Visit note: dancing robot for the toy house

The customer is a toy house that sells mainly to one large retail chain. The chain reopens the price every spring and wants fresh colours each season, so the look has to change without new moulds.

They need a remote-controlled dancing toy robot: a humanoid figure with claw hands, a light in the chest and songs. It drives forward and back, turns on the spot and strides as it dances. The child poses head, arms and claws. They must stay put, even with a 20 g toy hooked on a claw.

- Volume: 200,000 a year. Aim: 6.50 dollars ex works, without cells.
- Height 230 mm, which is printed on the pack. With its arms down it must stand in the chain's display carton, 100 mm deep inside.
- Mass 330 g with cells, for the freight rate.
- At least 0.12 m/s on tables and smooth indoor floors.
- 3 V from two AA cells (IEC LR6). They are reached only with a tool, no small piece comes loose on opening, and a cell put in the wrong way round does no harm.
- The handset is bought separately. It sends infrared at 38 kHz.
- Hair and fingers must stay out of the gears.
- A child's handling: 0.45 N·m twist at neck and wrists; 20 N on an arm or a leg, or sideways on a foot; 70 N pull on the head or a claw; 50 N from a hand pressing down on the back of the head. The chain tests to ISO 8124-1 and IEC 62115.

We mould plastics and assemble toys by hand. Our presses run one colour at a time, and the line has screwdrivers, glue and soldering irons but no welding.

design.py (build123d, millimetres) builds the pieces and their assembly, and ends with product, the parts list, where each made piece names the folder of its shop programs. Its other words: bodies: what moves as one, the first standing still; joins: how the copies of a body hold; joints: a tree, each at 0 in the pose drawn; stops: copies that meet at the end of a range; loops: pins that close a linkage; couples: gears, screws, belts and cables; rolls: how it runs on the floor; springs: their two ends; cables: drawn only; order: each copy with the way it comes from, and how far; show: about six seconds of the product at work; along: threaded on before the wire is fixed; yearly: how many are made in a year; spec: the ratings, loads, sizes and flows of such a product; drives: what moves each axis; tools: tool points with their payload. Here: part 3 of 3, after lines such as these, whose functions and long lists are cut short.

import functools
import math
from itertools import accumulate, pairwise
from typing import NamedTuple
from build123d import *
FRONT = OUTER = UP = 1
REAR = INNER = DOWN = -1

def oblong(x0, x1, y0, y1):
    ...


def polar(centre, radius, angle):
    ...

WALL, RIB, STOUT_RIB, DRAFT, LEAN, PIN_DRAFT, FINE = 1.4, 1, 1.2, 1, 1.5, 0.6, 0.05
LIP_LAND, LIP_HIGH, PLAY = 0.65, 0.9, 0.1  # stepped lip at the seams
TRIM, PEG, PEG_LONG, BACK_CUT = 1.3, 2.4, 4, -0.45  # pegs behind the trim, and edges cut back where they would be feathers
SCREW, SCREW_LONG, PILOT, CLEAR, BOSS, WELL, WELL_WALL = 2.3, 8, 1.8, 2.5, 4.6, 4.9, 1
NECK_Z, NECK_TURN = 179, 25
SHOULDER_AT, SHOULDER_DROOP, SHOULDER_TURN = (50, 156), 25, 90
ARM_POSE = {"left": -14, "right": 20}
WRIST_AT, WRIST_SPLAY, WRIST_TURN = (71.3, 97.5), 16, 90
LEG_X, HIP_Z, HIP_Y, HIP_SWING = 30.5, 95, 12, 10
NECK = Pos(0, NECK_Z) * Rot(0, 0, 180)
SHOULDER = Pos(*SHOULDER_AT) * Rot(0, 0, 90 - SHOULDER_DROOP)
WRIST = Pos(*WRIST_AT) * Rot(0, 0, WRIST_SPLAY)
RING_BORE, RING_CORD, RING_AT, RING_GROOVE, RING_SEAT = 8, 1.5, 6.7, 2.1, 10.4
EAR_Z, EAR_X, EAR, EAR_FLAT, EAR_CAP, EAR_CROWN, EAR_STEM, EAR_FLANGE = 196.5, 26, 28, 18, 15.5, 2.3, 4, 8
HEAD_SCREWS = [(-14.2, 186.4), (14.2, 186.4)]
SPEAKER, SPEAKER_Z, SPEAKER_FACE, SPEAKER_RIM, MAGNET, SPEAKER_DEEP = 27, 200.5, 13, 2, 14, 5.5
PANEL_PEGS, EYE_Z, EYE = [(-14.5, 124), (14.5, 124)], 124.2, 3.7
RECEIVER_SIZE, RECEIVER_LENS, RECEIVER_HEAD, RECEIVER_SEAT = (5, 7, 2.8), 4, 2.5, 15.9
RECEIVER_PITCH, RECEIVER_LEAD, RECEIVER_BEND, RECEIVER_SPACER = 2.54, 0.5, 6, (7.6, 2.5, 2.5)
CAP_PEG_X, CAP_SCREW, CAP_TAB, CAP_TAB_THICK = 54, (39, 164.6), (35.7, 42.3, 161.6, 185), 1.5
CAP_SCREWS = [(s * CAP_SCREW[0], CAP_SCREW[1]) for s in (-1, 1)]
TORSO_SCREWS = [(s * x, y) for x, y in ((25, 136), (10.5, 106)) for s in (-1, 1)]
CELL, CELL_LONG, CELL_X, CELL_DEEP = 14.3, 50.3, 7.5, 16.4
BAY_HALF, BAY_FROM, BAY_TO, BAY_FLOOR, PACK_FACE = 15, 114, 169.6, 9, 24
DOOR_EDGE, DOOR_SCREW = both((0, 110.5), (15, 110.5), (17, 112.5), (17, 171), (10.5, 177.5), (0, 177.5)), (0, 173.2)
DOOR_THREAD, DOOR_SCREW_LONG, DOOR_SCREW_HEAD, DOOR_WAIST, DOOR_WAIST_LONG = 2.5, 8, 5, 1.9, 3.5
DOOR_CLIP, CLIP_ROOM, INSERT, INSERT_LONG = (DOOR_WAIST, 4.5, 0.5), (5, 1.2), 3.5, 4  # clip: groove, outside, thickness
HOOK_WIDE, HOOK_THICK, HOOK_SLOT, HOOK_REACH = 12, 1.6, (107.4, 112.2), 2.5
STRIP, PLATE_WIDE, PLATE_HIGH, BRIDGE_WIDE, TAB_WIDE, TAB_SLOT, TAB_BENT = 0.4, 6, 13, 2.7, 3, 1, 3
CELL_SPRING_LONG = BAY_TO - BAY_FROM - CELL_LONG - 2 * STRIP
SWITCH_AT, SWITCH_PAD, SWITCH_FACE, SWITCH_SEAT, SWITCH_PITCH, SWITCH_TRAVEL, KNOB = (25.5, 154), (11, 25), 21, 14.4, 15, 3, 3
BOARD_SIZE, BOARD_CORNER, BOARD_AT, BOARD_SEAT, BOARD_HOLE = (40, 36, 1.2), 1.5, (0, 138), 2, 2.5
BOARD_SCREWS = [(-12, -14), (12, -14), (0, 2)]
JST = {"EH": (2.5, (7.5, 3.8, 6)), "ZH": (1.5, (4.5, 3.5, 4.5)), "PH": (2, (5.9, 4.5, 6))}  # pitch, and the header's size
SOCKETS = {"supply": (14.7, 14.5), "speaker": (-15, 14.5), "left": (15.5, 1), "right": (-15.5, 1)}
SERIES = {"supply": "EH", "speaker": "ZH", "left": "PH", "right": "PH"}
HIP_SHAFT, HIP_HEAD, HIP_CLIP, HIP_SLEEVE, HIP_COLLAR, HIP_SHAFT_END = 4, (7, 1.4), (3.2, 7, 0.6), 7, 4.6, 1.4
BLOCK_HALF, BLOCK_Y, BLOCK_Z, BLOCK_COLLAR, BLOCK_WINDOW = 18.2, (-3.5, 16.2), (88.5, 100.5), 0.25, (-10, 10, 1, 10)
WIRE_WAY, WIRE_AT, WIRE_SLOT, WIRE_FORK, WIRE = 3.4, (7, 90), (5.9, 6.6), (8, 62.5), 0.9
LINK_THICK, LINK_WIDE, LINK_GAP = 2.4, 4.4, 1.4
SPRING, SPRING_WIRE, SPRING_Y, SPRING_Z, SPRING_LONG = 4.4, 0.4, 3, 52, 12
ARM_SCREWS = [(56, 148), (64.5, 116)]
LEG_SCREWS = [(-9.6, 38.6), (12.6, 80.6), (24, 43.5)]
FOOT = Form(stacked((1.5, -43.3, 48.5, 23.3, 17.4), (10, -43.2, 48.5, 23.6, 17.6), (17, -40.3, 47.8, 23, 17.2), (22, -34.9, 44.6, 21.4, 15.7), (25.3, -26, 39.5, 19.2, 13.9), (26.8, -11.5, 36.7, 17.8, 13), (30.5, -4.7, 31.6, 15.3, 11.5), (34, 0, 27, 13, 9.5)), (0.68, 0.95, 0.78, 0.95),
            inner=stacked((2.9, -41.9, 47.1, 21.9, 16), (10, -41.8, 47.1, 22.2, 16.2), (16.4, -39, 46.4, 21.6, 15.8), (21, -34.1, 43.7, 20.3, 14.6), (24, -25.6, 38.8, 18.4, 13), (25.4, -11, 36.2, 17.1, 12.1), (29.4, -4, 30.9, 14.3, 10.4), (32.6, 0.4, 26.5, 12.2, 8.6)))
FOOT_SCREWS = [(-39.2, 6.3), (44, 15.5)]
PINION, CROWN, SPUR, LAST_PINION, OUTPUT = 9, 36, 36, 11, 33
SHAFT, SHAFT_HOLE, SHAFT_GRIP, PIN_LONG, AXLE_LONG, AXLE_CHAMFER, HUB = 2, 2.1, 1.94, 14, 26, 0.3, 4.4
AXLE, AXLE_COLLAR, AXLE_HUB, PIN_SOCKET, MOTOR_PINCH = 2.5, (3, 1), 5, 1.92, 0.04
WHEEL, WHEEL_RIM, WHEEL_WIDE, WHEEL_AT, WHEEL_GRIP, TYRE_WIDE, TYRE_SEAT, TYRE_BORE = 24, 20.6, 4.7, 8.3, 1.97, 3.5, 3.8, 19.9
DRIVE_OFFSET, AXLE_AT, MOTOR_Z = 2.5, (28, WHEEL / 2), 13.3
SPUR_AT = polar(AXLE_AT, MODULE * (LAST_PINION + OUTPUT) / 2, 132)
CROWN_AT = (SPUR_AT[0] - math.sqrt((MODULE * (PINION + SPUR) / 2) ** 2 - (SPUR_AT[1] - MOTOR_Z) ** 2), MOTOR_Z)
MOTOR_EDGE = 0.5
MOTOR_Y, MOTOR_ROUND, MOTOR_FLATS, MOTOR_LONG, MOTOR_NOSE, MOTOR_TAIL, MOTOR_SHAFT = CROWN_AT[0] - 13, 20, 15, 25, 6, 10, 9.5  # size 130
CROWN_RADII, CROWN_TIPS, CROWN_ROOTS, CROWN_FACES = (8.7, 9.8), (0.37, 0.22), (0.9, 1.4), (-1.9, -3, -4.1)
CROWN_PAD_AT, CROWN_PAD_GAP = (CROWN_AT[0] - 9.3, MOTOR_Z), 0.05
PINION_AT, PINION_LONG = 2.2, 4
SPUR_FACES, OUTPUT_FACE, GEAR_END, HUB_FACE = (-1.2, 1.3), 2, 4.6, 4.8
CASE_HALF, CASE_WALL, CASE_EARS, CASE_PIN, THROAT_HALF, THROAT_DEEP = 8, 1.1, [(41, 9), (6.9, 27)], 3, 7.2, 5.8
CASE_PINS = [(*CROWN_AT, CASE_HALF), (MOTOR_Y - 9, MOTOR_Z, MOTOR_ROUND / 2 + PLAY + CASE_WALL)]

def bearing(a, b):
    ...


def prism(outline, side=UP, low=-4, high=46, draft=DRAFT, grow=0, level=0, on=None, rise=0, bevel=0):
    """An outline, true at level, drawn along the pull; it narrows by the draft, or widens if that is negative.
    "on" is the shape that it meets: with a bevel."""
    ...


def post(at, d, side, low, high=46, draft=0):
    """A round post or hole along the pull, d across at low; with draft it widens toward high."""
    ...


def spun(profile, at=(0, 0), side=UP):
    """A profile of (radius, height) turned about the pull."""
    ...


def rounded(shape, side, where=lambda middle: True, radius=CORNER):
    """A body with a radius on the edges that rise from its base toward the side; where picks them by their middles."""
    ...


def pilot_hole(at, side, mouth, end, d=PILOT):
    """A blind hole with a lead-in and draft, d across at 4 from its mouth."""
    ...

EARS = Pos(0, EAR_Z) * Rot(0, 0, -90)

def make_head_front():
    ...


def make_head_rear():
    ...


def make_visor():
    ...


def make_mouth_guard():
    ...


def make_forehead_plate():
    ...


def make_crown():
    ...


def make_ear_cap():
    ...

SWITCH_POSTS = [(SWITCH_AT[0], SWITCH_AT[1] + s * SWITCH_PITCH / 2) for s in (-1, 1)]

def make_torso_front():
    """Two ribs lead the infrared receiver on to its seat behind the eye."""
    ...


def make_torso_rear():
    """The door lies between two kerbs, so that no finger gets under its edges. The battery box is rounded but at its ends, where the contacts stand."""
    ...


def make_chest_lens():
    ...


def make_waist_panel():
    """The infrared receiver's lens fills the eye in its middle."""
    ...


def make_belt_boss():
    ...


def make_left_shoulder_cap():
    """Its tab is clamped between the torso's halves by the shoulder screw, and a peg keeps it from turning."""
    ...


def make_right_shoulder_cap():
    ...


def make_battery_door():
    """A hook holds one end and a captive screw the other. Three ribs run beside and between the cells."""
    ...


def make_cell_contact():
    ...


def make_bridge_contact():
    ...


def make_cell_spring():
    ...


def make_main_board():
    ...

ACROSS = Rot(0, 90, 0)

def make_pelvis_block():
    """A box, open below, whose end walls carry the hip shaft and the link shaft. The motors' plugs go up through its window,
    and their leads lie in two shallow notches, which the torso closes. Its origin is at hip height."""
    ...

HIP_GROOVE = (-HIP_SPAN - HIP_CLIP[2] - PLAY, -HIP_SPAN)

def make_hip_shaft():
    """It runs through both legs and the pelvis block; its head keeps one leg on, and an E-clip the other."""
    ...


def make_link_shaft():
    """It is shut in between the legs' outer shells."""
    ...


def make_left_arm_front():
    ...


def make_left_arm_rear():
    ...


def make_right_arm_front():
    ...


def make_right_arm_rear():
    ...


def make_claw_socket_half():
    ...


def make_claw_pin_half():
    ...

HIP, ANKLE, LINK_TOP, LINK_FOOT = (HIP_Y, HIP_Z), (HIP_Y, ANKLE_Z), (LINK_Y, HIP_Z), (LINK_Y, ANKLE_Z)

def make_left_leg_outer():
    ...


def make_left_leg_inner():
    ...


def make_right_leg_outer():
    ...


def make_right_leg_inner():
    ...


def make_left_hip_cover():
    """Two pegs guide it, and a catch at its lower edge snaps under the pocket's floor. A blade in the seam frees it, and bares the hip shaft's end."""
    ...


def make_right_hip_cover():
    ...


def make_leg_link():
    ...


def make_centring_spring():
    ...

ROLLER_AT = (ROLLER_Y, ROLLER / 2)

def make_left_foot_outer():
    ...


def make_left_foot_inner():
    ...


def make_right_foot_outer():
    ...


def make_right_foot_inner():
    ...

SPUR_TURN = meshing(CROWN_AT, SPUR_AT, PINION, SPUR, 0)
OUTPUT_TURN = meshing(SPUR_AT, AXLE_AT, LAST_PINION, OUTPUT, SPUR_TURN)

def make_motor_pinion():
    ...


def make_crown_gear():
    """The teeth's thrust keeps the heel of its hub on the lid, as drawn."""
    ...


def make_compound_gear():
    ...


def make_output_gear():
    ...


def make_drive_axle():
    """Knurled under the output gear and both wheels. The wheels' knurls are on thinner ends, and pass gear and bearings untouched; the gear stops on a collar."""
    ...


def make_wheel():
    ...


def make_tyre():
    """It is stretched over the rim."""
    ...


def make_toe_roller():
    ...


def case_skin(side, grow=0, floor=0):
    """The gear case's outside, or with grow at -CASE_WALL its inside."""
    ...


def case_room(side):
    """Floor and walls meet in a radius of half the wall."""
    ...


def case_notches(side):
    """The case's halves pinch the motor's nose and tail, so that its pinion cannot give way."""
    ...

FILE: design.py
def case_half(side):
    hubs = [post(at, d, side, HUB_FACE) for at, d in ((AXLE_AT, AXLE_HUB), (SPUR_AT, HUB), (CROWN_AT, HUB))]
    if side == DOWN:  # a pad that backs the crown gear's rim at the mesh, and the compound gear's thrust post
        hubs.append(post(CROWN_PAD_AT, PEG, side, CROWN_PAD_GAP - CROWN_FACES[2], CASE_HALF - 0.5, draft=PIN_DRAFT))
        hubs.append(post(polar(SPUR_AT, HUB / 2 + 0.3, bearing(CROWN_AT, SPUR_AT)), PEG, side, PLAY - SPUR_FACES[0], draft=PIN_DRAFT))
    *drums, can, throat = case_skin(side)
    with BuildPart() as case:
        add([*(rounded(drum, side, lambda middle: side * middle.Z > HUB_FACE, CASE_WALL) for drum in drums), can, throat])
        for ear, wheel in zip(CASE_EARS, (AXLE_AT, SPUR_AT)):
            tie = Pos(*ear) * Rot(0, 0, bearing(ear, wheel))
            add([post(ear, BOSS + 0.4, side, CASE_HALF - 0.5 if side == UP else WALL, 0, draft=PIN_DRAFT), tie * prism(oblong(0, 6, -0.9, 0.9), side, 0, CASE_HALF - 1 if side == UP else WALL - 0.1, draft=PIN_DRAFT)])
        add([spun([(0, face - 0.6), (CASE_PIN / 2, face - 0.6), (CASE_PIN / 2, face + 1.9), (CASE_PIN / 2 - 0.3, face + 2.2), (0, face + 2.2)], (y, z), side) for y, z, face in CASE_PINS])
        add(case_room(side).cut(*hubs), mode=Mode.SUBTRACT)
        add(case_notches(side), mode=Mode.SUBTRACT)
        add([pilot_hole(AXLE_AT, side, HUB_FACE, CASE_HALF + 1, AXLE + PLAY), *(pilot_hole(at, side, HUB_FACE, PIN_LONG / 2 + PLAY, PIN_SOCKET) for at in (SPUR_AT, CROWN_AT))], mode=Mode.SUBTRACT)
        add([pilot_hole(ear, side, 0, CASE_HALF) if side == UP else post(ear, CLEAR, side, -1, 3) for ear in CASE_EARS], mode=Mode.SUBTRACT)
    return case.part


def make_gear_case():
    return case_half(UP)


def make_gear_case_lid():
    return case_half(DOWN)


# ---------------------------------------------------------------- Bought parts

ON_FLOOR, UNDER_FLOOR = (Align.CENTER, Align.CENTER, Align.MIN), (Align.CENTER, Align.CENTER, Align.MAX)
MOTOR_TAGS = [(s * 2.5, MOTOR_FLATS / 2 + 0.8, 2 - MOTOR_LONG) for s in (-1, 1)]


def make_motor():
    with BuildPart() as can:
        Cylinder(MOTOR_ROUND / 2, MOTOR_LONG, align=UNDER_FLOOR)
        Box(MOTOR_ROUND, MOTOR_FLATS, 2 * MOTOR_LONG, mode=Mode.INTERSECT)
        fillet(can.edges().filter_by(Plane.XY), MOTOR_EDGE)
        Cylinder(MOTOR_NOSE / 2, 1.6, align=ON_FLOOR)
        with Locations((0, 0, -MOTOR_LONG)):
            Cylinder(MOTOR_TAIL / 2, 2, align=UNDER_FLOOR)
        with Locations(*MOTOR_TAGS):
            Box(0.4, 1.8, 2)
        with Locations((0, 0, 2 - MOTOR_LONG)):
            Cylinder(SHAFT / 2 + 0.02, 2 * MOTOR_LONG, align=ON_FLOOR, mode=Mode.SUBTRACT)
    return can.part


def make_motor_shaft():
    with BuildPart() as shaft:
        with Locations((0, 0, MOTOR_SHAFT)):
            Cylinder(SHAFT / 2, MOTOR_SHAFT + MOTOR_LONG - 2.1, align=UNDER_FLOOR)
    return shaft.part


def pan_screw(d, head, shank):
    high = 0.83 * d
    with BuildPart() as screw:
        add(spun([*shank, (head / 2, 0), (head / 2, 0.55 * high), (head / 3, high), (0, high)]))
        with Locations((0, 0, high)):
            Box(d, 0.5, 0.9 * high, mode=Mode.SUBTRACT)
            Box(0.5, d, 0.9 * high, mode=Mode.SUBTRACT)
    return screw.part


def tapping_screw(d, long):
    return pan_screw(d, 1.9 * d, [(0, -long), (0.1 * d, -long), (d / 2, 0.8 * d - long), (d / 2, 0)])


def make_door_screw():
    """The clip on its waist keeps it in the door, and lifts the door as it is undone."""
    r, waist, long = DOOR_THREAD / 2, DOOR_WAIST / 2, DOOR_SCREW_LONG
    return pan_screw(DOOR_THREAD, DOOR_SCREW_HEAD, [(0, -long), (r - 0.3, -long), (r, 0.3 - long), (r, -DOOR_WAIST_LONG), (waist, -DOOR_WAIST_LONG), (waist, 0)])


def make_door_insert():
    with BuildPart() as insert:
        Cylinder(INSERT / 2, INSERT_LONG, align=UNDER_FLOOR)
        Hole(DOOR_THREAD / 2)
    return insert.part


def e_clip(groove, outside, thick):
    """DIN 6799, open toward +X."""
    with BuildPart() as clip:
        with BuildSketch():
            Circle(outside / 2)
            Circle(groove / 2, mode=Mode.SUBTRACT)
            Rectangle(outside, 0.85 * groove, align=(Align.MIN, Align.CENTER), mode=Mode.SUBTRACT)
        extrude(amount=thick)
    return clip.part


def make_receiver():
    """Its origin is the middle of the lens, on the case's face. A spacer on the leads stands on the board, and sets its height; their ends in the board are left off"""
    (wide, high, thick), lead, board = RECEIVER_SIZE, RECEIVER_LEAD, BOARD_SEAT + BOARD_SIZE[2] - RECEIVER_SEAT
    with BuildPart() as receiver:
        Sphere(RECEIVER_LENS / 2, arc_size1=0, align=ON_FLOOR)
        with Locations((0, high / 2 - RECEIVER_HEAD)):
            Box(wide, high, thick, align=UNDER_FLOOR)
        for k in (-1, 0, 1):
            x, bend = k * RECEIVER_PITCH, (RECEIVER_BEND, (lead - thick) / 2)
            with Locations((x, *bend)):
                Box(lead, RECEIVER_BEND, lead, align=(Align.CENTER, Align.MAX, Align.MAX))
                Box(lead, lead, bend[1] - board, align=UNDER_FLOOR)
        with Locations((0, RECEIVER_BEND, board)):
            Box(*RECEIVER_SPACER, align=ON_FLOOR)
    return receiver.part


def make_pin():
    with BuildPart() as pin:
        Cylinder(SHAFT / 2, PIN_LONG, align=ON_FLOOR)
        chamfer(pin.edges().filter_by(GeomType.CIRCLE), 0.2)
    return pin.part


def make_friction_ring():
    with BuildPart() as ring:
        Torus((RING_BORE + RING_CORD) / 2, RING_CORD / 2)
    return ring.part


def make_cell():
    with BuildPart() as cell:
        Cylinder(CELL / 2, CELL_LONG - 1.2, align=ON_FLOOR)
        Cylinder(2.55, CELL_LONG, align=ON_FLOOR)
    return cell.part


SPEAKER_TAGS = [(s * 3, 9.5, -3.6) for s in (-1, 1)]


def make_speaker():
    r = SPEAKER / 2
    with BuildPart() as speaker:
        add(spun([(0, -1.5), (r - 1.2, -0.4), (r - 1.2, 0), (r, 0), (r, -SPEAKER_RIM), (MAGNET / 2, -3.2), (MAGNET / 2, -SPEAKER_DEEP), (0, -SPEAKER_DEEP)]))
        with Locations(*SPEAKER_TAGS):
            Box(2, 3, 1.5, align=ON_FLOOR)
    return speaker.part


SWITCH_EAR, SWITCH_BODY, SWITCH_PINS = 0.5, 5.5, [(0, y, -8.5) for y in (-3, 0, 3)]


def make_switch():
    with BuildPart() as switch:
        Box(5.8, SWITCH_PITCH + 4.6, SWITCH_EAR, align=UNDER_FLOOR)
        with Locations((0, -SWITCH_PITCH / 2), (0, SWITCH_PITCH / 2)):
            Hole(1.1)
        Box(5.8, 10.5, SWITCH_BODY, align=UNDER_FLOOR)
        with Locations(*SWITCH_PINS):
            Box(1.4, 0.4, 3, align=ON_FLOOR)
        Box(KNOB + 0.2, KNOB + SWITCH_TRAVEL, 3, align=UNDER_FLOOR, mode=Mode.SUBTRACT)
    return switch.part


def make_switch_knob():
    with BuildPart() as knob:
        with Locations((0, 0, -2.9)):
            Box(KNOB, KNOB, 11, align=ON_FLOOR)
    return knob.part


SOCKET_WALL, PLUG_SEAT, PLUG_PROUD = 0.5, 1.5, 2


def plug_size(series):
    wide, deep, high = JST[series][1]
    return wide - 2 * SOCKET_WALL, deep - 2 * SOCKET_WALL, high + PLUG_PROUD - PLUG_SEAT


def make_socket(series):
    size = JST[series][1]
    with BuildPart() as socket:
        Box(*size, align=ON_FLOOR)
        with Locations((0, 0, PLUG_SEAT)):
            Box(*plug_size(series), align=ON_FLOOR, mode=Mode.SUBTRACT)
        with Locations((0, (size[1] - SOCKET_WALL) / 2, PLUG_SEAT + 1)):
            Box(1.2, 2 * SOCKET_WALL, size[2], align=ON_FLOOR, mode=Mode.SUBTRACT)
    return socket.part


def make_plug(series):
    wide, deep, high = plug_size(series)
    with BuildPart() as plug:
        Box(wide + 0.03, deep, high, align=ON_FLOOR)
        with Locations((0, deep / 2 + 0.05, 1.2)):
            Box(1, 0.8, high - 2.5, align=ON_FLOOR)
    return plug.part


# ---------------------------------------------------------------- Assembly

SIDES = {"left": 1, "right": -1}  # the robot's own left is +x
BODY = Plane.XZ.location
BACKWARD, UPRIGHT = Rot(180, 0, 0), Rot(-90, 0, 0)


def handed(frame, side):
    """A frame on the seam, as it lies on the robot's left or right: its Y axis is mirrored."""
    turn = Rot(0, 180, 0)
    return frame if side == "left" else turn * frame


ARMS = {side: BODY * handed(SHOULDER, side) * Rot(0, -s * ARM_POSE[side], 0) * handed(SHOULDER, side).inverse() for side, s in SIDES.items()}
HANDS = {side: ARMS[side] * handed(WRIST, side) for side in SIDES}
LEGS = {side: Pos(s * LEG_X, 0, 0) * Plane.YZ.location for side, s in SIDES.items()}
CASES = {side: LEGS[side] * Pos(0, 0, s * DRIVE_OFFSET) for side, s in SIDES.items()}
MOTORS = {side: CASES[side] * Location(Plane((MOTOR_Y, MOTOR_Z, 0), x_dir=(0, 0, -1), z_dir=(1, 0, 0))) for side in SIDES}
WHEELS = [CASES[side] * Pos(*AXLE_AT) * turn * Pos(0, 0, WHEEL_AT) for side in SIDES for turn in (Rot(0, 0, 0), BACKWARD)]
FRICTION_JOINTS = [BODY * NECK, *(BODY * handed(SHOULDER, side) for side in SIDES), *HANDS.values()]
BOARD = BODY * Pos(*BOARD_AT, BOARD_SEAT)
HEADERS = {name: BOARD * Pos(*at, BOARD_SIZE[2]) for name, at in SOCKETS.items()}
PLUGS = {name: header * Pos(0, 0, PLUG_SEAT) for name, header in HEADERS.items()}
RECEIVER = BODY * Pos(0, EYE_Z, RECEIVER_SEAT)
SWITCH = BODY * Pos(*SWITCH_AT, -SWITCH_SEAT) * BACKWARD
SPEAKER_SEAT = BODY * Pos(0, SPEAKER_Z, -SPEAKER_FACE) * BACKWARD
DOOR = BODY * Pos(0, 0, -PACK_FACE) * Rot(0, 180, 0)


def from_behind(frame, at, seat=WALL):
    return frame * Pos(*at, -seat) * BACKWARD


def from_inside(side, at, seat=WALL):
    return from_behind(LEGS[side], at, seat) if side == "left" else LEGS[side] * Pos(*at, seat)


SCREWS = {
    "head": [from_behind(BODY, at) for at in HEAD_SCREWS],
    "torso": [*(from_behind(BODY, at, CAP_TAB_THICK / 2 + WALL) for at in CAP_SCREWS), *(from_behind(BODY, at) for at in TORSO_SCREWS)],
    "board": [BOARD * Pos(*at, BOARD_SIZE[2]) for at in BOARD_SCREWS],
    **{f"{side} arm": [from_behind(ARMS[side], (s * x, y)) for x, y in ARM_SCREWS] for side, s in SIDES.items()},
    **{f"{side} leg": [from_inside(side, at) for at in LEG_SCREWS] for side in SIDES},
    **{f"{side} foot": [*(from_inside(side, at) for at in FOOT_SCREWS), from_inside(side, LINK_FOOT, LINK_GAP + WALL)] for side in SIDES},
    **{f"{side} case": [from_behind(CASES[side], at) for at in CASE_EARS] for side in SIDES},
}

if __name__ == "__main__":
    screw, switch_screw = tapping_screw(SCREW, SCREW_LONG), tapping_screw(2, 5)
    ear_cap, claw_sockets, claw_pins, ring = make_ear_cap(), make_claw_socket_half(), make_claw_pin_half(), make_friction_ring()
    cell, cell_contact, cell_spring, socket, plug = make_cell(), make_cell_contact(), make_cell_spring(), make_socket("PH"), make_plug("PH")
    link, spring, roller, pin, wheel, tyre, axle = make_leg_link(), make_centring_spring(), make_toe_roller(), make_pin(), make_wheel(), make_tyre(), make_drive_axle()
    case, lid, motor, motor_shaft = make_gear_case(), make_gear_case_lid(), make_motor(), make_motor_shaft()
    pinion, crown_gear, compound_gear, output_gear = make_motor_pinion(), make_crown_gear(), make_compound_gear(), make_output_gear()
    assembly = Compound(children=[
        BODY * make_torso_rear(),  # Torso rear-1
        BODY * make_torso_front(),  # Torso front-1
        BODY * make_chest_lens(),  # Chest lens-1
        BODY * make_waist_panel(),  # Waist panel-1
        BODY * make_belt_boss(),  # Belt boss-1
        BODY * make_left_shoulder_cap(),  # Left shoulder cap-1
        BODY * make_right_shoulder_cap(),  # Right shoulder cap-1
        Pos(0, 0, HIP_Z) * make_pelvis_block(),  # Pelvis block-1
        DOOR * make_battery_door(),  # Battery door-1
        DOOR * Pos(*DOOR_SCREW, WALL) * make_door_screw(),  # Door screw-1
        DOOR * Pos(*DOOR_SCREW, -DOOR_CLIP[2] - PLAY) * e_clip(*DOOR_CLIP),  # Door clip-1
        DOOR * Pos(*DOOR_SCREW, -CLIP_ROOM[1]) * make_door_insert(),  # Door insert-1
        *[Pos(x, BAY_FLOOR, BAY_FROM) * cell_contact for x in (-CELL_X, CELL_X)],  # Cell contact
        Pos(0, BAY_FLOOR, BAY_TO) * Rot(0, 180, 0) * make_bridge_contact(),  # Bridge contact-1
        Pos(-CELL_X, CELL_DEEP, BAY_FROM + STRIP) * cell_spring,  # Cell spring-1
        Pos(CELL_X, CELL_DEEP, BAY_TO - STRIP) * BACKWARD * cell_spring,  # Cell spring-2
        Pos(-CELL_X, CELL_DEEP, BAY_FROM + STRIP + CELL_SPRING_LONG) * cell,  # Cell-1
        Pos(CELL_X, CELL_DEEP, BAY_TO - STRIP - CELL_SPRING_LONG) * BACKWARD * cell,  # Cell-2
        SWITCH * make_switch(),  # Switch-1
        SWITCH * Pos(0, -SWITCH_TRAVEL / 2) * make_switch_knob(),  # Switch knob-1
        *[BODY * Pos(*at, SWITCH_EAR - SWITCH_SEAT) * switch_screw for at in SWITCH_POSTS],  # Switch screw
        BOARD * make_main_board(),  # Main board-1
        RECEIVER * make_receiver(),  # Receiver-1
        HEADERS["supply"] * make_socket(SERIES["supply"]),  # Supply socket-1
        PLUGS["supply"] * make_plug(SERIES["supply"]),  # Supply plug-1
        HEADERS["speaker"] * make_socket(SERIES["speaker"]),  # Speaker socket-1
        PLUGS["speaker"] * make_plug(SERIES["speaker"]),  # Speaker plug-1
        *[HEADERS[side] * socket for side in SIDES],  # Socket
        *[PLUGS[side] * plug for side in SIDES],  # Plug
        BODY * make_head_rear(),  # Head rear-1
        BODY * make_head_front(),  # Head front-1
        BODY * make_visor(),  # Visor-1
        BODY * make_mouth_guard(),  # Mouth guard-1
        BODY * make_forehead_plate(),  # Forehead plate-1
        BODY * make_crown(),  # Crown-1
        *[BODY * handed(EARS, side) * Pos(0, EAR_X) * ear_cap for side in SIDES],  # Ear cap
        SPEAKER_SEAT * make_speaker(),  # Speaker-1
        *[joint * Pos(0, RING_AT) * UPRIGHT * ring for joint in FRICTION_JOINTS],  # Friction ring
        ARMS["left"] * make_left_arm_rear(),  # Left arm rear-1
        ARMS["left"] * make_left_arm_front(),  # Left arm front-1
        ARMS["right"] * make_right_arm_rear(),  # Right arm rear-1
        ARMS["right"] * make_right_arm_front(),  # Right arm front-1
        *[hand * claw_sockets for hand in HANDS.values()],  # Claw socket half
        *[hand * claw_pins for hand in HANDS.values()],  # Claw pin half
        LEGS["left"] * make_left_leg_outer(),  # Left leg outer-1
        LEGS["left"] * make_left_leg_inner(),  # Left leg inner-1
        LEGS["left"] * make_left_hip_cover(),  # Left hip cover-1
        LEGS["right"] * make_right_leg_outer(),  # Right leg outer-1
        LEGS["right"] * make_right_leg_inner(),  # Right leg inner-1
        LEGS["right"] * make_right_hip_cover(),  # Right hip cover-1
        Pos(0, *HIP) * ACROSS * make_hip_shaft(),  # Hip shaft-1
        Pos(HIP_GROOVE[0] + PLAY / 2, *HIP) * ACROSS * Rot(0, 0, -90) * e_clip(*HIP_CLIP),  # Hip clip-1
        Pos(0, *LINK_TOP) * ACROSS * make_link_shaft(),  # Link shaft-1
        *[leg * link for leg in LEGS.values()],  # Leg link
        *[Pos(s * LEG_X, SPRING_Y, SPRING_Z - SPRING_LONG / 2) * spring for s in SIDES.values()],  # Centring spring
        LEGS["left"] * make_left_foot_outer(),  # Left foot outer-1
        LEGS["left"] * make_left_foot_inner(),  # Left foot inner-1
        LEGS["right"] * make_right_foot_outer(),  # Right foot outer-1
        LEGS["right"] * make_right_foot_inner(),  # Right foot inner-1
        *[leg * Pos(*ROLLER_AT) * roller for leg in LEGS.values()],  # Toe roller
        *[leg * Pos(*ROLLER_AT, -PIN_LONG / 2) * pin for leg in LEGS.values()],  # Roller pin
        *[place * case for place in CASES.values()],  # Gear case
        *[place * lid for place in CASES.values()],  # Gear case lid
        *[place * Pos(*at, -PIN_LONG / 2) * pin for place in CASES.values() for at in (CROWN_AT, SPUR_AT)],  # Gear pin
        *[place * motor for place in MOTORS.values()],  # Motor
        *[place * motor_shaft for place in MOTORS.values()],  # Motor shaft
        *[place * Pos(0, 0, PINION_AT) * pinion for place in MOTORS.values()],  # Motor pinion
        *[place * Pos(*CROWN_AT) * crown_gear for place in CASES.values()],  # Crown gear
        *[place * Pos(*SPUR_AT) * Rot(0, 0, SPUR_TURN) * compound_gear for place in CASES.values()],  # Compound gear
        *[place * Pos(*AXLE_AT) * Rot(0, 0, OUTPUT_TURN) * output_gear for place in CASES.values()],  # Output gear
        *[place * Pos(*AXLE_AT) * axle for place in CASES.values()],  # Drive axle
        *[place * wheel for place in WHEELS],  # Wheel
        *[place * Pos(0, 0, TYRE_SEAT - TYRE_WIDE / 2) * tyre for place in WHEELS],  # Tyre
        *[place * screw for places in SCREWS.values() for place in places],  # Screw
    ])

# ---------------------------------------------------------------- Product


def at(frame, *point):
    return [round(v, 2) for v in (frame * Pos(*point)).position]


def way(frame, *direction):
    return [round(v, 5) for v in (frame * Pos(*direction)).position - frame.position]


def copies(name, *numbers):
    return [f"{name}-{n}" for n in numbers]


def screws(group):
    names = iter(copies("Screw", *range(1, 99)))
    return {key: [next(names) for _ in places] for key, places in SCREWS.items()}[group]


def made(material, finish, *names, **more):
    return {name: {"folder": name.lower().replace(" ", "_"), "material": material, "finish": finish, **more} for name in names}


def put(names, direction, travel=30, **more):
    return {"put": [names] if isinstance(names, str) else names, "from": direction, "travel": travel, **more}


def first(name):
    return {"put": [name]}


X, Y, Z, AHEAD, BELOW = [1, 0, 0], [0, 1, 0], [0, 0, 1], [0, -1, 0], [0, 0, -1]
WHITE, GREEN, RED, SILVER = "#f4f4f2 plastic", "#7ddc32 plastic", "#e0242a plastic", "#a4a6aa paint"
MOTOR_NAME = "brushed DC motor size 130, 3 V 6000 rpm 0.6 A stall, knurled shaft, with 100 nF across its tags"
SWITCH_NAME = "panel slide switch, 1 pole 2 ways, ears 15 apart, 6 V 2 A"

pieces = {
    **made("ABS", WHITE, "Torso front", "Torso rear", "Head front", "Head rear", "Battery door", "Pelvis block", "Leg link", "Gear case", "Gear case lid", "Wheel"),
    **made("ABS", WHITE, *(f"{side.title()} {part}" for side in SIDES for part in ("arm front", "arm rear", "leg outer", "leg inner", "hip cover", "foot outer", "foot inner"))),
    **made("ABS", GREEN, "Visor", "Crown"),
    **made("PC", GREEN, "Chest lens"),  # translucent: the lamps shine through it
    **made("ABS", RED, "Mouth guard", "Left shoulder cap", "Right shoulder cap"),
    **made("ABS", SILVER, "Forehead plate", "Ear cap", "Waist panel", "Belt boss", "Claw socket half", "Claw pin half"),
    **made("acetal (POM)", "white plastic", "Motor pinion", "Compound gear", "Toe roller"),
    **made("PA6", "ivory plastic", "Crown gear", "Output gear"),
    **made("TPE", "dark grey rubber", "Tyre"),
    **made("cold-heading steel C10C", "nickel", "Drive axle"),
    **made("bolt steel 23MnB4", "zinc steel", "Hip shaft", "Link shaft"),
    **made("brass C260", "nickel", "Cell contact", "Bridge contact", set=True),
    **made("spring steel", "steel", "Centring spring"),
    **made("spring steel", "nickel", "Cell spring"),
    **made("FR4", "green", "Main board"),
    "Screw": {"bought": f"TAPPING {SCREW}x{SCREW_LONG}"},
    "Switch screw": {"bought": "TAPPING 2x5"},
    "Hip clip": {"bought": f"DIN6799 {HIP_CLIP[0]}", "flexible": True},
    "Door clip": {"bought": f"DIN6799 {DOOR_CLIP[0]}", "flexible": True},
    "Door insert": {"bought": f"INSERT M{DOOR_THREAD}x{INSERT_LONG}"},
    "Door screw": {"bought": f"captive pan head screw M{DOOR_THREAD} x {DOOR_SCREW_LONG}, cross recess, waist {DOOR_WAIST}", "material": "steel", "finish": "zinc steel", "grams": 0.5,
                   "threads": [{"male": True, "d": DOOR_THREAD, "pitch": 0.45, "from": [0, 0, -DOOR_WAIST_LONG], "to": [0, 0, -DOOR_SCREW_LONG]}]},
    "Receiver": {"bought": "infrared receiver TSOP38238, 38 kHz, 2.5 to 5.5 V, leads formed, with spacer", "material": "PC", "finish": "black plastic", "grams": 0.3},
    "Gear pin": {"bought": f"ISO2338 {SHAFT}x{PIN_LONG}"},
    "Roller pin": {"bought": f"ISO2338 {SHAFT}x{PIN_LONG}"},
    "Friction ring": {"bought": f"ORING {RING_BORE}x{RING_CORD}", "material": "rubber NBR"},
    "Cell": {"bought": "CELL AA", "grams": 23},
    "Motor": {"bought": MOTOR_NAME, "material": "steel", "finish": "zinc steel", "grams": 16.7},
    "Motor shaft": {"bought": MOTOR_NAME, "material": "steel", "finish": "steel", "grams": 0.8},
    "Speaker": {"bought": "loudspeaker 27 mm, 8 ohm 0.25 W", "material": "steel", "finish": "black plastic", "grams": 4},
    "Switch": {"bought": SWITCH_NAME, "material": "steel", "finish": "nickel", "grams": 0.8},
    "Switch knob": {"bought": SWITCH_NAME, "material": "PA6", "finish": "black plastic", "grams": 0.1},
    "Socket": {"bought": "JST PH header B2B-PH-K, 2 poles, 2 A", "material": "PA6", "finish": "white plastic", "grams": 0.15},
    "Plug": {"bought": "JST PH keyed plug PHR-2 with crimp contacts, 2 A", "material": "PA6", "finish": "white plastic", "grams": 0.15},
    "Supply socket": {"bought": "JST EH header B2B-EH-A, 2 poles, 3 A", "material": "PA6", "finish": "white plastic", "grams": 0.2},
    "Supply plug": {"bought": "JST EH keyed plug EHR-2 with crimp contacts, 3 A", "material": "PA6", "finish": "white plastic", "grams": 0.2},
    "Speaker socket": {"bought": "JST ZH header B2B-ZR, 2 poles, 1 A", "material": "PA6", "finish": "white plastic", "grams": 0.08},
    "Speaker plug": {"bought": "JST ZH keyed plug ZHR-2 with crimp contacts, 1 A", "material": "PA6", "finish": "white plastic", "grams": 0.08},
}
sockets, plugs = ([f"Supply {name}-1", f"Speaker {name}-1", *copies(name.title(), 1, 2)] for name in ("socket", "plug"))
bodies = {"torso": ["Torso rear-1"], "switch": ["Switch knob-1"],
          "head": ["Head rear-1", "Head front-1", "Visor-1", "Mouth guard-1", "Forehead plate-1", "Crown-1", "Ear cap-1", "Ear cap-2", "Speaker-1", "Friction ring-1", *screws("head")]}
joins = [
    *([name, "Torso front-1", "glue"] for name in ("Chest lens-1", "Waist panel-1", "Belt boss-1")),
    *([name, "Head front-1", "glue"] for name in ("Visor-1", "Mouth guard-1", "Forehead plate-1", "Crown-1")), ["Speaker-1", "Head rear-1", "glue"],
    *([name, "Torso rear-1", "stake"] for name in ("Cell contact-1", "Cell contact-2", "Bridge contact-1")),  # tabs bent over
    ["Cell spring-1", "Cell contact-1", "solder"], ["Cell spring-2", "Bridge contact-1", "solder"],
    *([name, "Main board-1", "solder"] for name in (*sockets, "Receiver-1")),
    ["Door insert-1", "Torso rear-1", "press"],  # pressed in hot
    *([*names, "press"] for names in zip(plugs, sockets)),  # held by the plug's own friction lock
]
joints = [
    {"name": "neck", "type": "hinge", "on": "torso", "moves": "head", "at": [0, 0, NECK_Z], "axis": Z, "range": [-NECK_TURN, NECK_TURN], "holds_by": ["Friction ring-1", "Torso rear-1"]},
    {"name": "power", "type": "slide", "on": "torso", "moves": "switch", "at": at(SWITCH, 0, 0, 0), "axis": way(SWITCH, 0, 1, 0), "range": [0, SWITCH_TRAVEL], "holds_by": ["Switch knob-1", "Switch-1"]},
]
stops = [{"joint": "neck", "at": -NECK_TURN, "between": ["Head rear-1", "Torso rear-1"]}, {"joint": "neck", "at": NECK_TURN, "between": ["Head front-1", "Torso front-1"]}]
loops, couples, springs, drives, groups = [], [], [], [], []

for n, (side, s) in enumerate(SIDES.items(), 1):
    named = lambda *parts: [f"{side.title()} {part}-1" for part in parts]
    own = lambda *names: [f"{name}-{n}" for name in names]
    two = lambda name: copies(name, 2 * n - 1, 2 * n)
    out, inward, leg, case_at, arm, hand = [s, 0, 0], [-s, 0, 0], LEGS[side], CASES[side], ARMS[side], HANDS[side]
    shoulder, arm_ring, wrist_ring = BODY * handed(SHOULDER, side), f"Friction ring-{1 + n}", f"Friction ring-{3 + n}"
    bodies |= {
        f"{side} arm": [*named("arm rear", "arm front"), arm_ring, *screws(f"{side} arm")],
        f"{side} claw": [*own("Claw socket half", "Claw pin half"), wrist_ring],
        f"{side} leg": [*named("leg outer", "leg inner", "hip cover"), *own("Centring spring"), *screws(f"{side} leg")],
        f"{side} link": own("Leg link"),
        f"{side} foot": [*named("foot outer", "foot inner"), *own("Gear case", "Gear case lid", "Motor", "Roller pin"), *two("Gear pin"), *screws(f"{side} foot"), *screws(f"{side} case")],
        f"{side} roller": own("Toe roller"),
        f"{side} wheels": [*own("Drive axle", "Output gear"), *two("Wheel"), *two("Tyre")],
        f"{side} compound gear": own("Compound gear"),
        f"{side} crown gear": own("Crown gear"),
        f"{side} rotor": own("Motor shaft", "Motor pinion"),
    }
    joins += [[*own("Claw pin half", "Claw socket half"), "glue"], [*named("hip cover", "leg outer"), "snap"], [*own("Motor pinion", "Motor shaft"), "press"], [*own("Output gear", "Drive axle"), "press"],
              *([wheel_name, f"Drive axle-{n}", "press"] for wheel_name in two("Wheel")), *([*names, "press"] for names in zip(two("Tyre"), two("Wheel")))]  # tyres are stretched on
    hinge = lambda name, on, moves, frame, spot, axis=X, **more: {"name": f"{side} {name}", "type": "hinge", "on": on, "moves": f"{side} {moves}", "at": at(frame, *spot), "axis": axis, **more}
    swing, pose = [-HIP_SWING, HIP_SWING], ARM_POSE[side]
    joints += [
        hinge("shoulder", "torso", "arm", shoulder, (0, 0), way(shoulder, 0, -s, 0), range=[-SHOULDER_TURN - pose, SHOULDER_TURN - pose], holds_by=[arm_ring, "Torso rear-1"]),
        hinge("wrist", f"{side} arm", "claw", hand, (0, 0), way(hand, 0, 1, 0), range=[-WRIST_TURN, WRIST_TURN], holds_by=[wrist_ring, *named("arm rear")]),
        hinge("hip", "torso", "leg", leg, HIP, range=swing),
        hinge("link", "torso", "link", leg, LINK_TOP, range=swing),
        hinge("ankle", f"{side} leg", "foot", leg, ANKLE, range=swing),
        hinge("wheels", f"{side} foot", "wheels", case_at, AXLE_AT),
        hinge("compound gear", f"{side} foot", "compound gear", case_at, SPUR_AT),
        hinge("crown gear", f"{side} foot", "crown gear", case_at, CROWN_AT),
        hinge("rotor", f"{side} foot", "rotor", MOTORS[side], (0, 0), Y),
        hinge("roller", f"{side} foot", "roller", leg, ROLLER_AT),
    ]
    stops += [{"joint": f"{side} hip", "at": end, "between": [*named("leg inner"), "Link shaft-1"]} for end in swing]
    stops += [{"joint": f"{side} shoulder", "at": e * SHOULDER_TURN - pose, "between": [*named(f"arm {half}"), f"Torso {half}-1"]} for e, half in ((1, "front"), (-1, "rear"))]
    stops += [{"joint": f"{side} wrist", "at": e * WRIST_TURN, "between": [*own(f"Claw {half} half"), *named("arm rear" if e == s else "arm front")]} for e, half in ((1, "pin"), (-1, "socket"))]
    loops.append({"between": [f"{side} link", f"{side} foot"], "at": at(leg, *LINK_FOOT), "axis": X})
    couples += [
        {"follows": f"{side} compound gear", "drive": f"{side} wheels", "ratio": -OUTPUT / LAST_PINION, "between": own("Compound gear", "Output gear")},
        {"follows": f"{side} crown gear", "drive": f"{side} compound gear", "ratio": -SPUR / PINION, "between": own("Crown gear", "Compound gear")},
        {"follows": f"{side} rotor", "drive": f"{side} crown gear", "ratio": -CROWN / PINION, "between": own("Motor pinion", "Crown gear")},
    ]
    springs.append({"copy": f"Centring spring-{n}", "from": [f"{side} leg", at(leg, SPRING_Y, SPRING_Z - SPRING_LONG / 2)], "to": [f"{side} link", at(leg, SPRING_Y, SPRING_Z + SPRING_LONG / 2)], "window": True})
    # 0.4 and 1.4 mN m at the motor, 48 to 1, 60% through three plastic stages; 6000 rpm gives 0.16 m/s.
    drives.append({"joint": f"{side} wheels", "by": own("Motor", "Motor shaft"), "rated": 0.012, "peak": 0.04, "speed": 750, "brake": False})
    lid_side, forward, up_arm = [-1, 0, 0], way(arm, 0, 0, 1), way(hand, 0, 1, 0)
    groups += [
        *({"group": f"wheel {k}", "steps": [first(f"Wheel-{k}"), put(f"Tyre-{k}", way(WHEELS[k - 1], 0, 0, -1), 8)]} for k in (2 * n - 1, 2 * n)),
        {"group": f"{side} motor", "steps": [{"put": own("Motor", "Motor shaft")}, put(own("Motor pinion"), Y, 12)]},
        {"group": f"{side} axle", "steps": [first(f"Drive axle-{n}"), put(own("Output gear"), X, 15)]},
        {"group": f"{side} drive", "steps": [
            first(f"Gear case lid-{n}"), put(two("Gear pin"), X), put(own("Crown gear"), X), put(own("Compound gear"), X), put(f"@{side} axle", X), put(f"@{side} motor", X),
            put(own("Gear case"), X), put(screws(f"{side} case"), lid_side), put(f"@wheel {2 * n - 1}", X, 10), put(f"@wheel {2 * n}", lid_side, 10)]},
        {"group": f"{side} foot", "steps": [
            first(*named("foot outer")), put(own("Roller pin"), inward), put(own("Toe roller"), inward), put(f"@{side} drive", inward, 45), put(own("Leg link"), inward),
            put(named("foot inner"), inward, 40), put(screws(f"{side} foot"), inward)]},
        {"group": f"{side} leg", "steps": [first(*named("leg inner")), put(f"@{side} foot", out, 55), put(own("Centring spring"), out), put(named("leg outer"), out, 40), put(screws(f"{side} leg"), inward)]},
        {"group": f"{side} claw", "steps": [first(f"Claw socket half-{n}"), put(own("Claw pin half"), way(hand, 0, 0, -1)), put(wrist_ring, up_arm, 10)]},
        {"group": f"{side} arm", "steps": [
            first(*named("arm front")), put(f"@{side} claw", way(arm, 0, 0, -1)), put(named("arm rear"), way(arm, 0, 0, -1)), put(screws(f"{side} arm"), way(arm, 0, 0, -1)), put(arm_ring, way(shoulder, 0, 1, 0), 10)]},
    ]

order = [
    *groups,
    {"group": "legs", "steps": [
        first("Pelvis block-1"), put("Link shaft-1", X, 55), put("@left leg", X), put("@right leg", [-1, 0, 0]), put("Hip shaft-1", X, 85), put("Hip clip-1", Y, 15),
        put("Left hip cover-1", X), put("Right hip cover-1", [-1, 0, 0])]},
    {"group": "nape", "steps": [first("Head rear-1"), put("Speaker-1", AHEAD)]},
    {"group": "head", "steps": [
        first("Head front-1"), put(["Visor-1", "Forehead plate-1"], AHEAD), put(copies("Ear cap", 1, 2), Y), put("@nape", Y, 40), put(screws("head"), Y), put("Crown-1", Z, 12), put("Friction ring-1", BELOW, 10)]},
    {"group": "board", "steps": [first("Main board-1"), put([*sockets, "Receiver-1"], AHEAD, 10)]},
    {"group": "chest", "steps": [first("Torso front-1"), put(["Chest lens-1", "Waist panel-1", "Belt boss-1"], AHEAD)]},
    {"group": "minus contact", "steps": [first("Cell contact-1"), put("Cell spring-1", Z, 10)]},
    {"group": "bridge", "steps": [first("Bridge contact-1"), put("Cell spring-2", BELOW, 10)]},
    {"group": "door", "steps": [first("Battery door-1"), put("Door screw-1", Y, 10), put("Door clip-1", X, 10)]},
    first("Torso rear-1"), put("Door insert-1", Y, 10), put("@minus contact", Y), put("Cell contact-2", Y), put("@bridge", Y),
    put(["Switch-1", "Switch knob-1"], AHEAD), put(copies("Switch screw", 1, 2), AHEAD), put("@board", AHEAD), put(screws("board"), AHEAD),
    put("@legs", AHEAD, 80), put("@head", AHEAD, 60), put("@left arm", AHEAD, 60), put("@right arm", AHEAD, 80), put(plugs, AHEAD, 10),
    put("@chest", AHEAD, 60), put(["Left shoulder cap-1", "Right shoulder cap-1"], Z, 25), put(screws("torso"), Y), put("Mouth guard-1", AHEAD),
    put(copies("Cell", 1, 2), Y), {"put": ["@door"], "turn": {"at": [0, PACK_FACE, HOOK_SLOT[0]], "axis": X, "angle": -7}, "path": [[0, 0.3, HOOK_REACH + 0.2], [0, 10, 0]]},
]


def lead(colour, start, leaving, *rest):
    """A wire through (body, point) pairs. It leaves the first point, and meets the last, in the given direction."""
    *points, arriving = start, *rest
    spots = [Vector(spot) for _, spot in points]
    turns = [(q - p).normalized() + (r - q).normalized() for p, q, r in zip(spots, spots[1:], spots[2:])]
    ways = [leaving, *([round(v, 2) for v in turn.normalized()] for turn in turns), arriving]
    return {"d": WIRE, "finish": f"{colour} plastic", "through": [[name, [round(v, 2) for v in spot], heading] for (name, _), spot, heading in zip(points, spots, ways)]}


def on(name, *spots):
    return [(name, spot) for spot in spots]


def pole(socket, side):
    series = SERIES[socket]
    return "torso", at(PLUGS[socket], side * JST[series][0] / 2, 0, plug_size(series)[2])


def motor_lead(side, k, colour):
    """Down the torso, through the pelvis block's notch, down the leg and its fork behind the link, and over the motor."""
    s, (y, z), down = SIDES[side], WIRE_AT, LEG_X - WIRE_SLOT[1]
    x, tag = lambda v: s * (v + k * 0.55), at(MOTORS[side], *MOTOR_TAGS[(k * s < 0)])
    return lead(colour, pole(side, s * k), AHEAD,
                *on("torso", (x(14), -14.6 - k / 4, 135.5), (x(10), -10.5, 128), (x(5.5), -6.5, 114), (x(4.5), 2, 104), (x(7), y + k * 0.6, 94), (s * 14, y + k * 0.6, z), (s * BLOCK_HALF, y + k * 0.6, z)),
                *on(f"{side} leg", (s * 20.3, y + k * 0.6, z), (x(25), y + k * 0.3, z - 5.5), (x(25.5), y + 0.5, 75), (x(25.5), *WIRE_FORK), (x(25.5), 8.3, 48), (x(down), WIRE_SLOT[0] + 1, 39)),
                *on(f"{side} foot", (x(down), WIRE_SLOT[0], 32), (x(down - 0.3), WIRE_SLOT[0] - 0.6, 26), (x(down - 0.3), 0, 22.6), (x(down + 1.5), -9, 23), (tag[0], -21, 23), (tag[0], tag[1] + 1, tag[2] + 0.4)), [0, -0.95, -0.3])


def speaker_lead(k, colour):
    tag = at(SPEAKER_SEAT, *SPEAKER_TAGS[k > 0])
    return lead(colour, pole("speaker", k), AHEAD, *on("torso", (-13 + k, -15.5, 156), (-6 + k, -10, 161), (k * 0.6, -1.5, 166), (k * 0.6, 0, 171)), *on("head", (k * 0.6, 0, 183), (k * 2, 3, 189), tag), Y)


TABS = {name: ("torso", (x, BAY_FLOOR - WALL - STRIP, BAY_FROM + 2.5)) for name, x in (("minus", -CELL_X), ("plus", CELL_X))}
SWITCH_ON, SWITCH_COMMON = (("torso", at(SWITCH, *spot)) for spot in SWITCH_PINS[:2])

# Battery rail: 3 V from two AA cells in series, through the switch and a resettable fuse on the main board, which holds 0.75 A and trips at 1.5 A.
# The switch is the stop: it breaks the plus lead, and is drawn on. Shoulders beside the plus plates keep reversed cells from making contact.
# Logic rail: 3.3 V, 50 mA, stepped up from the battery rail down to 0.9 V, for controller, infrared receiver, lamps and the bridges' gates.
# Each foot motor (0.6 A at stall) has a 4 A transistor bridge on the battery rail, held off by pull-down resistors, and a pair of leads down its leg; there are no brakes or encoders.
# The speaker (0.16 A, 0.2 W at most) hangs on a transistor and a series resistor, by a pair through the neck. Lamps and receiver are soldered to the board.
# All leads are 28 AWG, stranded, and come with their keyed plugs on: JST EH for the supply, ZH for the speaker, PH for the motors. They are soldered to tabs and tags.
# A motor's pair is pressed into the leg's fork, its plug goes out through the slot at the hip and up through the pelvis block's window. Their slack is not drawn
cables = [
    lead("red", TABS["plus"], AHEAD, *on("torso", (12, 3, 117.3), (17.5, 3.5, 126), (18.5, 3.5, 140), (22, 1.8, 150.5)), SWITCH_COMMON, Y),
    lead("red", SWITCH_ON, AHEAD, *on("torso", (25.3, -3, 157), (23.5, -12, 156), (19.5, -15.3, 154)), pole("supply", 1), Y),
    lead("black", TABS["minus"], AHEAD, *on("torso", (-3, 2.3, 116.5), (10, 0.3, 116.8), (17, 0.3, 126), (18, 0.3, 139), (22.3, -2.5, 146), (22, -12, 148), (18, -15.5, 150)), pole("supply", -1), Y),
    *(motor_lead(side, k, colour) for side in SIDES for k, colour in ((1, "red"), (-1, "blue"))),
    *(speaker_lead(k, colour) for k, colour in ((1, "yellow"), (-1, "white"))),
]


def step(roll, stride, seconds=0.6, **more):
    # The hips have no motors. The feet are pulsed in turn: 0.22 N at a sole swings its leg to the stop against spring and friction, and the toy slews only from 0.25 N,
    # so it strides straight on. A foot that is driven on past the hip's stop turns it. Here all wheels roll alike
    return {"move": {"roll": roll, "left hip": -stride, "right hip": stride, **{name.replace("_", " "): angle for name, angle in more.items()}}, "seconds": seconds}


product = {
    "name": "Remote-controlled dancing toy robot", "yearly": 200000,
    "pieces": pieces, "bodies": bodies, "joins": joins, "joints": joints, "stops": stops, "loops": loops, "couples": couples, "springs": springs, "drives": drives, "cables": cables, "order": order,
    "rolls": {"along": AHEAD, "wheels": [["left wheels", "Tyre-1", "Tyre-2"], ["right wheels", "Tyre-3", "Tyre-4"], ["left roller", "Toe roller-1"], ["right roller", "Toe roller-2"]]},
    "tools": [{"on": f"Claw socket half-{n}", "at": at(hand, -3.7, -13), "payload_kg": 0.02} for n, hand in enumerate(HANDS.values(), 1)],
    "show": [
        {"light": True, "seconds": 0.4},
        step(25, HIP_SWING, left_shoulder=35, right_shoulder=-50),
        step(60, -HIP_SWING, left_shoulder=-25, right_shoulder=15),
        step(95, HIP_SWING, left_shoulder=35, right_shoulder=-50),
        step(120, 0, 0.8, left_shoulder=-55, right_shoulder=-90),
        step(95, -HIP_SWING, 0.8, neck=NECK_TURN, left_wrist=80, right_wrist=80),
        step(60, HIP_SWING, 0.8, neck=-NECK_TURN, left_wrist=-80, right_wrist=-80),
        step(25, -HIP_SWING, neck=0, left_wrist=0, right_wrist=0),
        step(0, 0, 0.8, left_shoulder=0, right_shoulder=0),
    ],
    "spec": {"grams": 330, "size": [None, None, 230], "volts": 3, "loads": [
        *({"joint": name, "newton_metres": 0.45} for name in ("neck", "left wrist")),
        *({"joint": name, "newtons": 20} for name in ("left shoulder", "left hip")),
        {"on": "Claw socket half-1", "newtons": 70, "way": way(HANDS["left"], 0, -1, 0)},
        {"on": "Left foot outer-1", "newtons": 20, "way": X, "at": at(LEGS["left"], HIP_Y, 8, FOOT.ribs[1][4])},
        {"on": "Head front-1", "newtons": 70, "way": Z},
        {"on": "Head rear-1", "newtons": 50, "way": BELOW},
    ]},
}
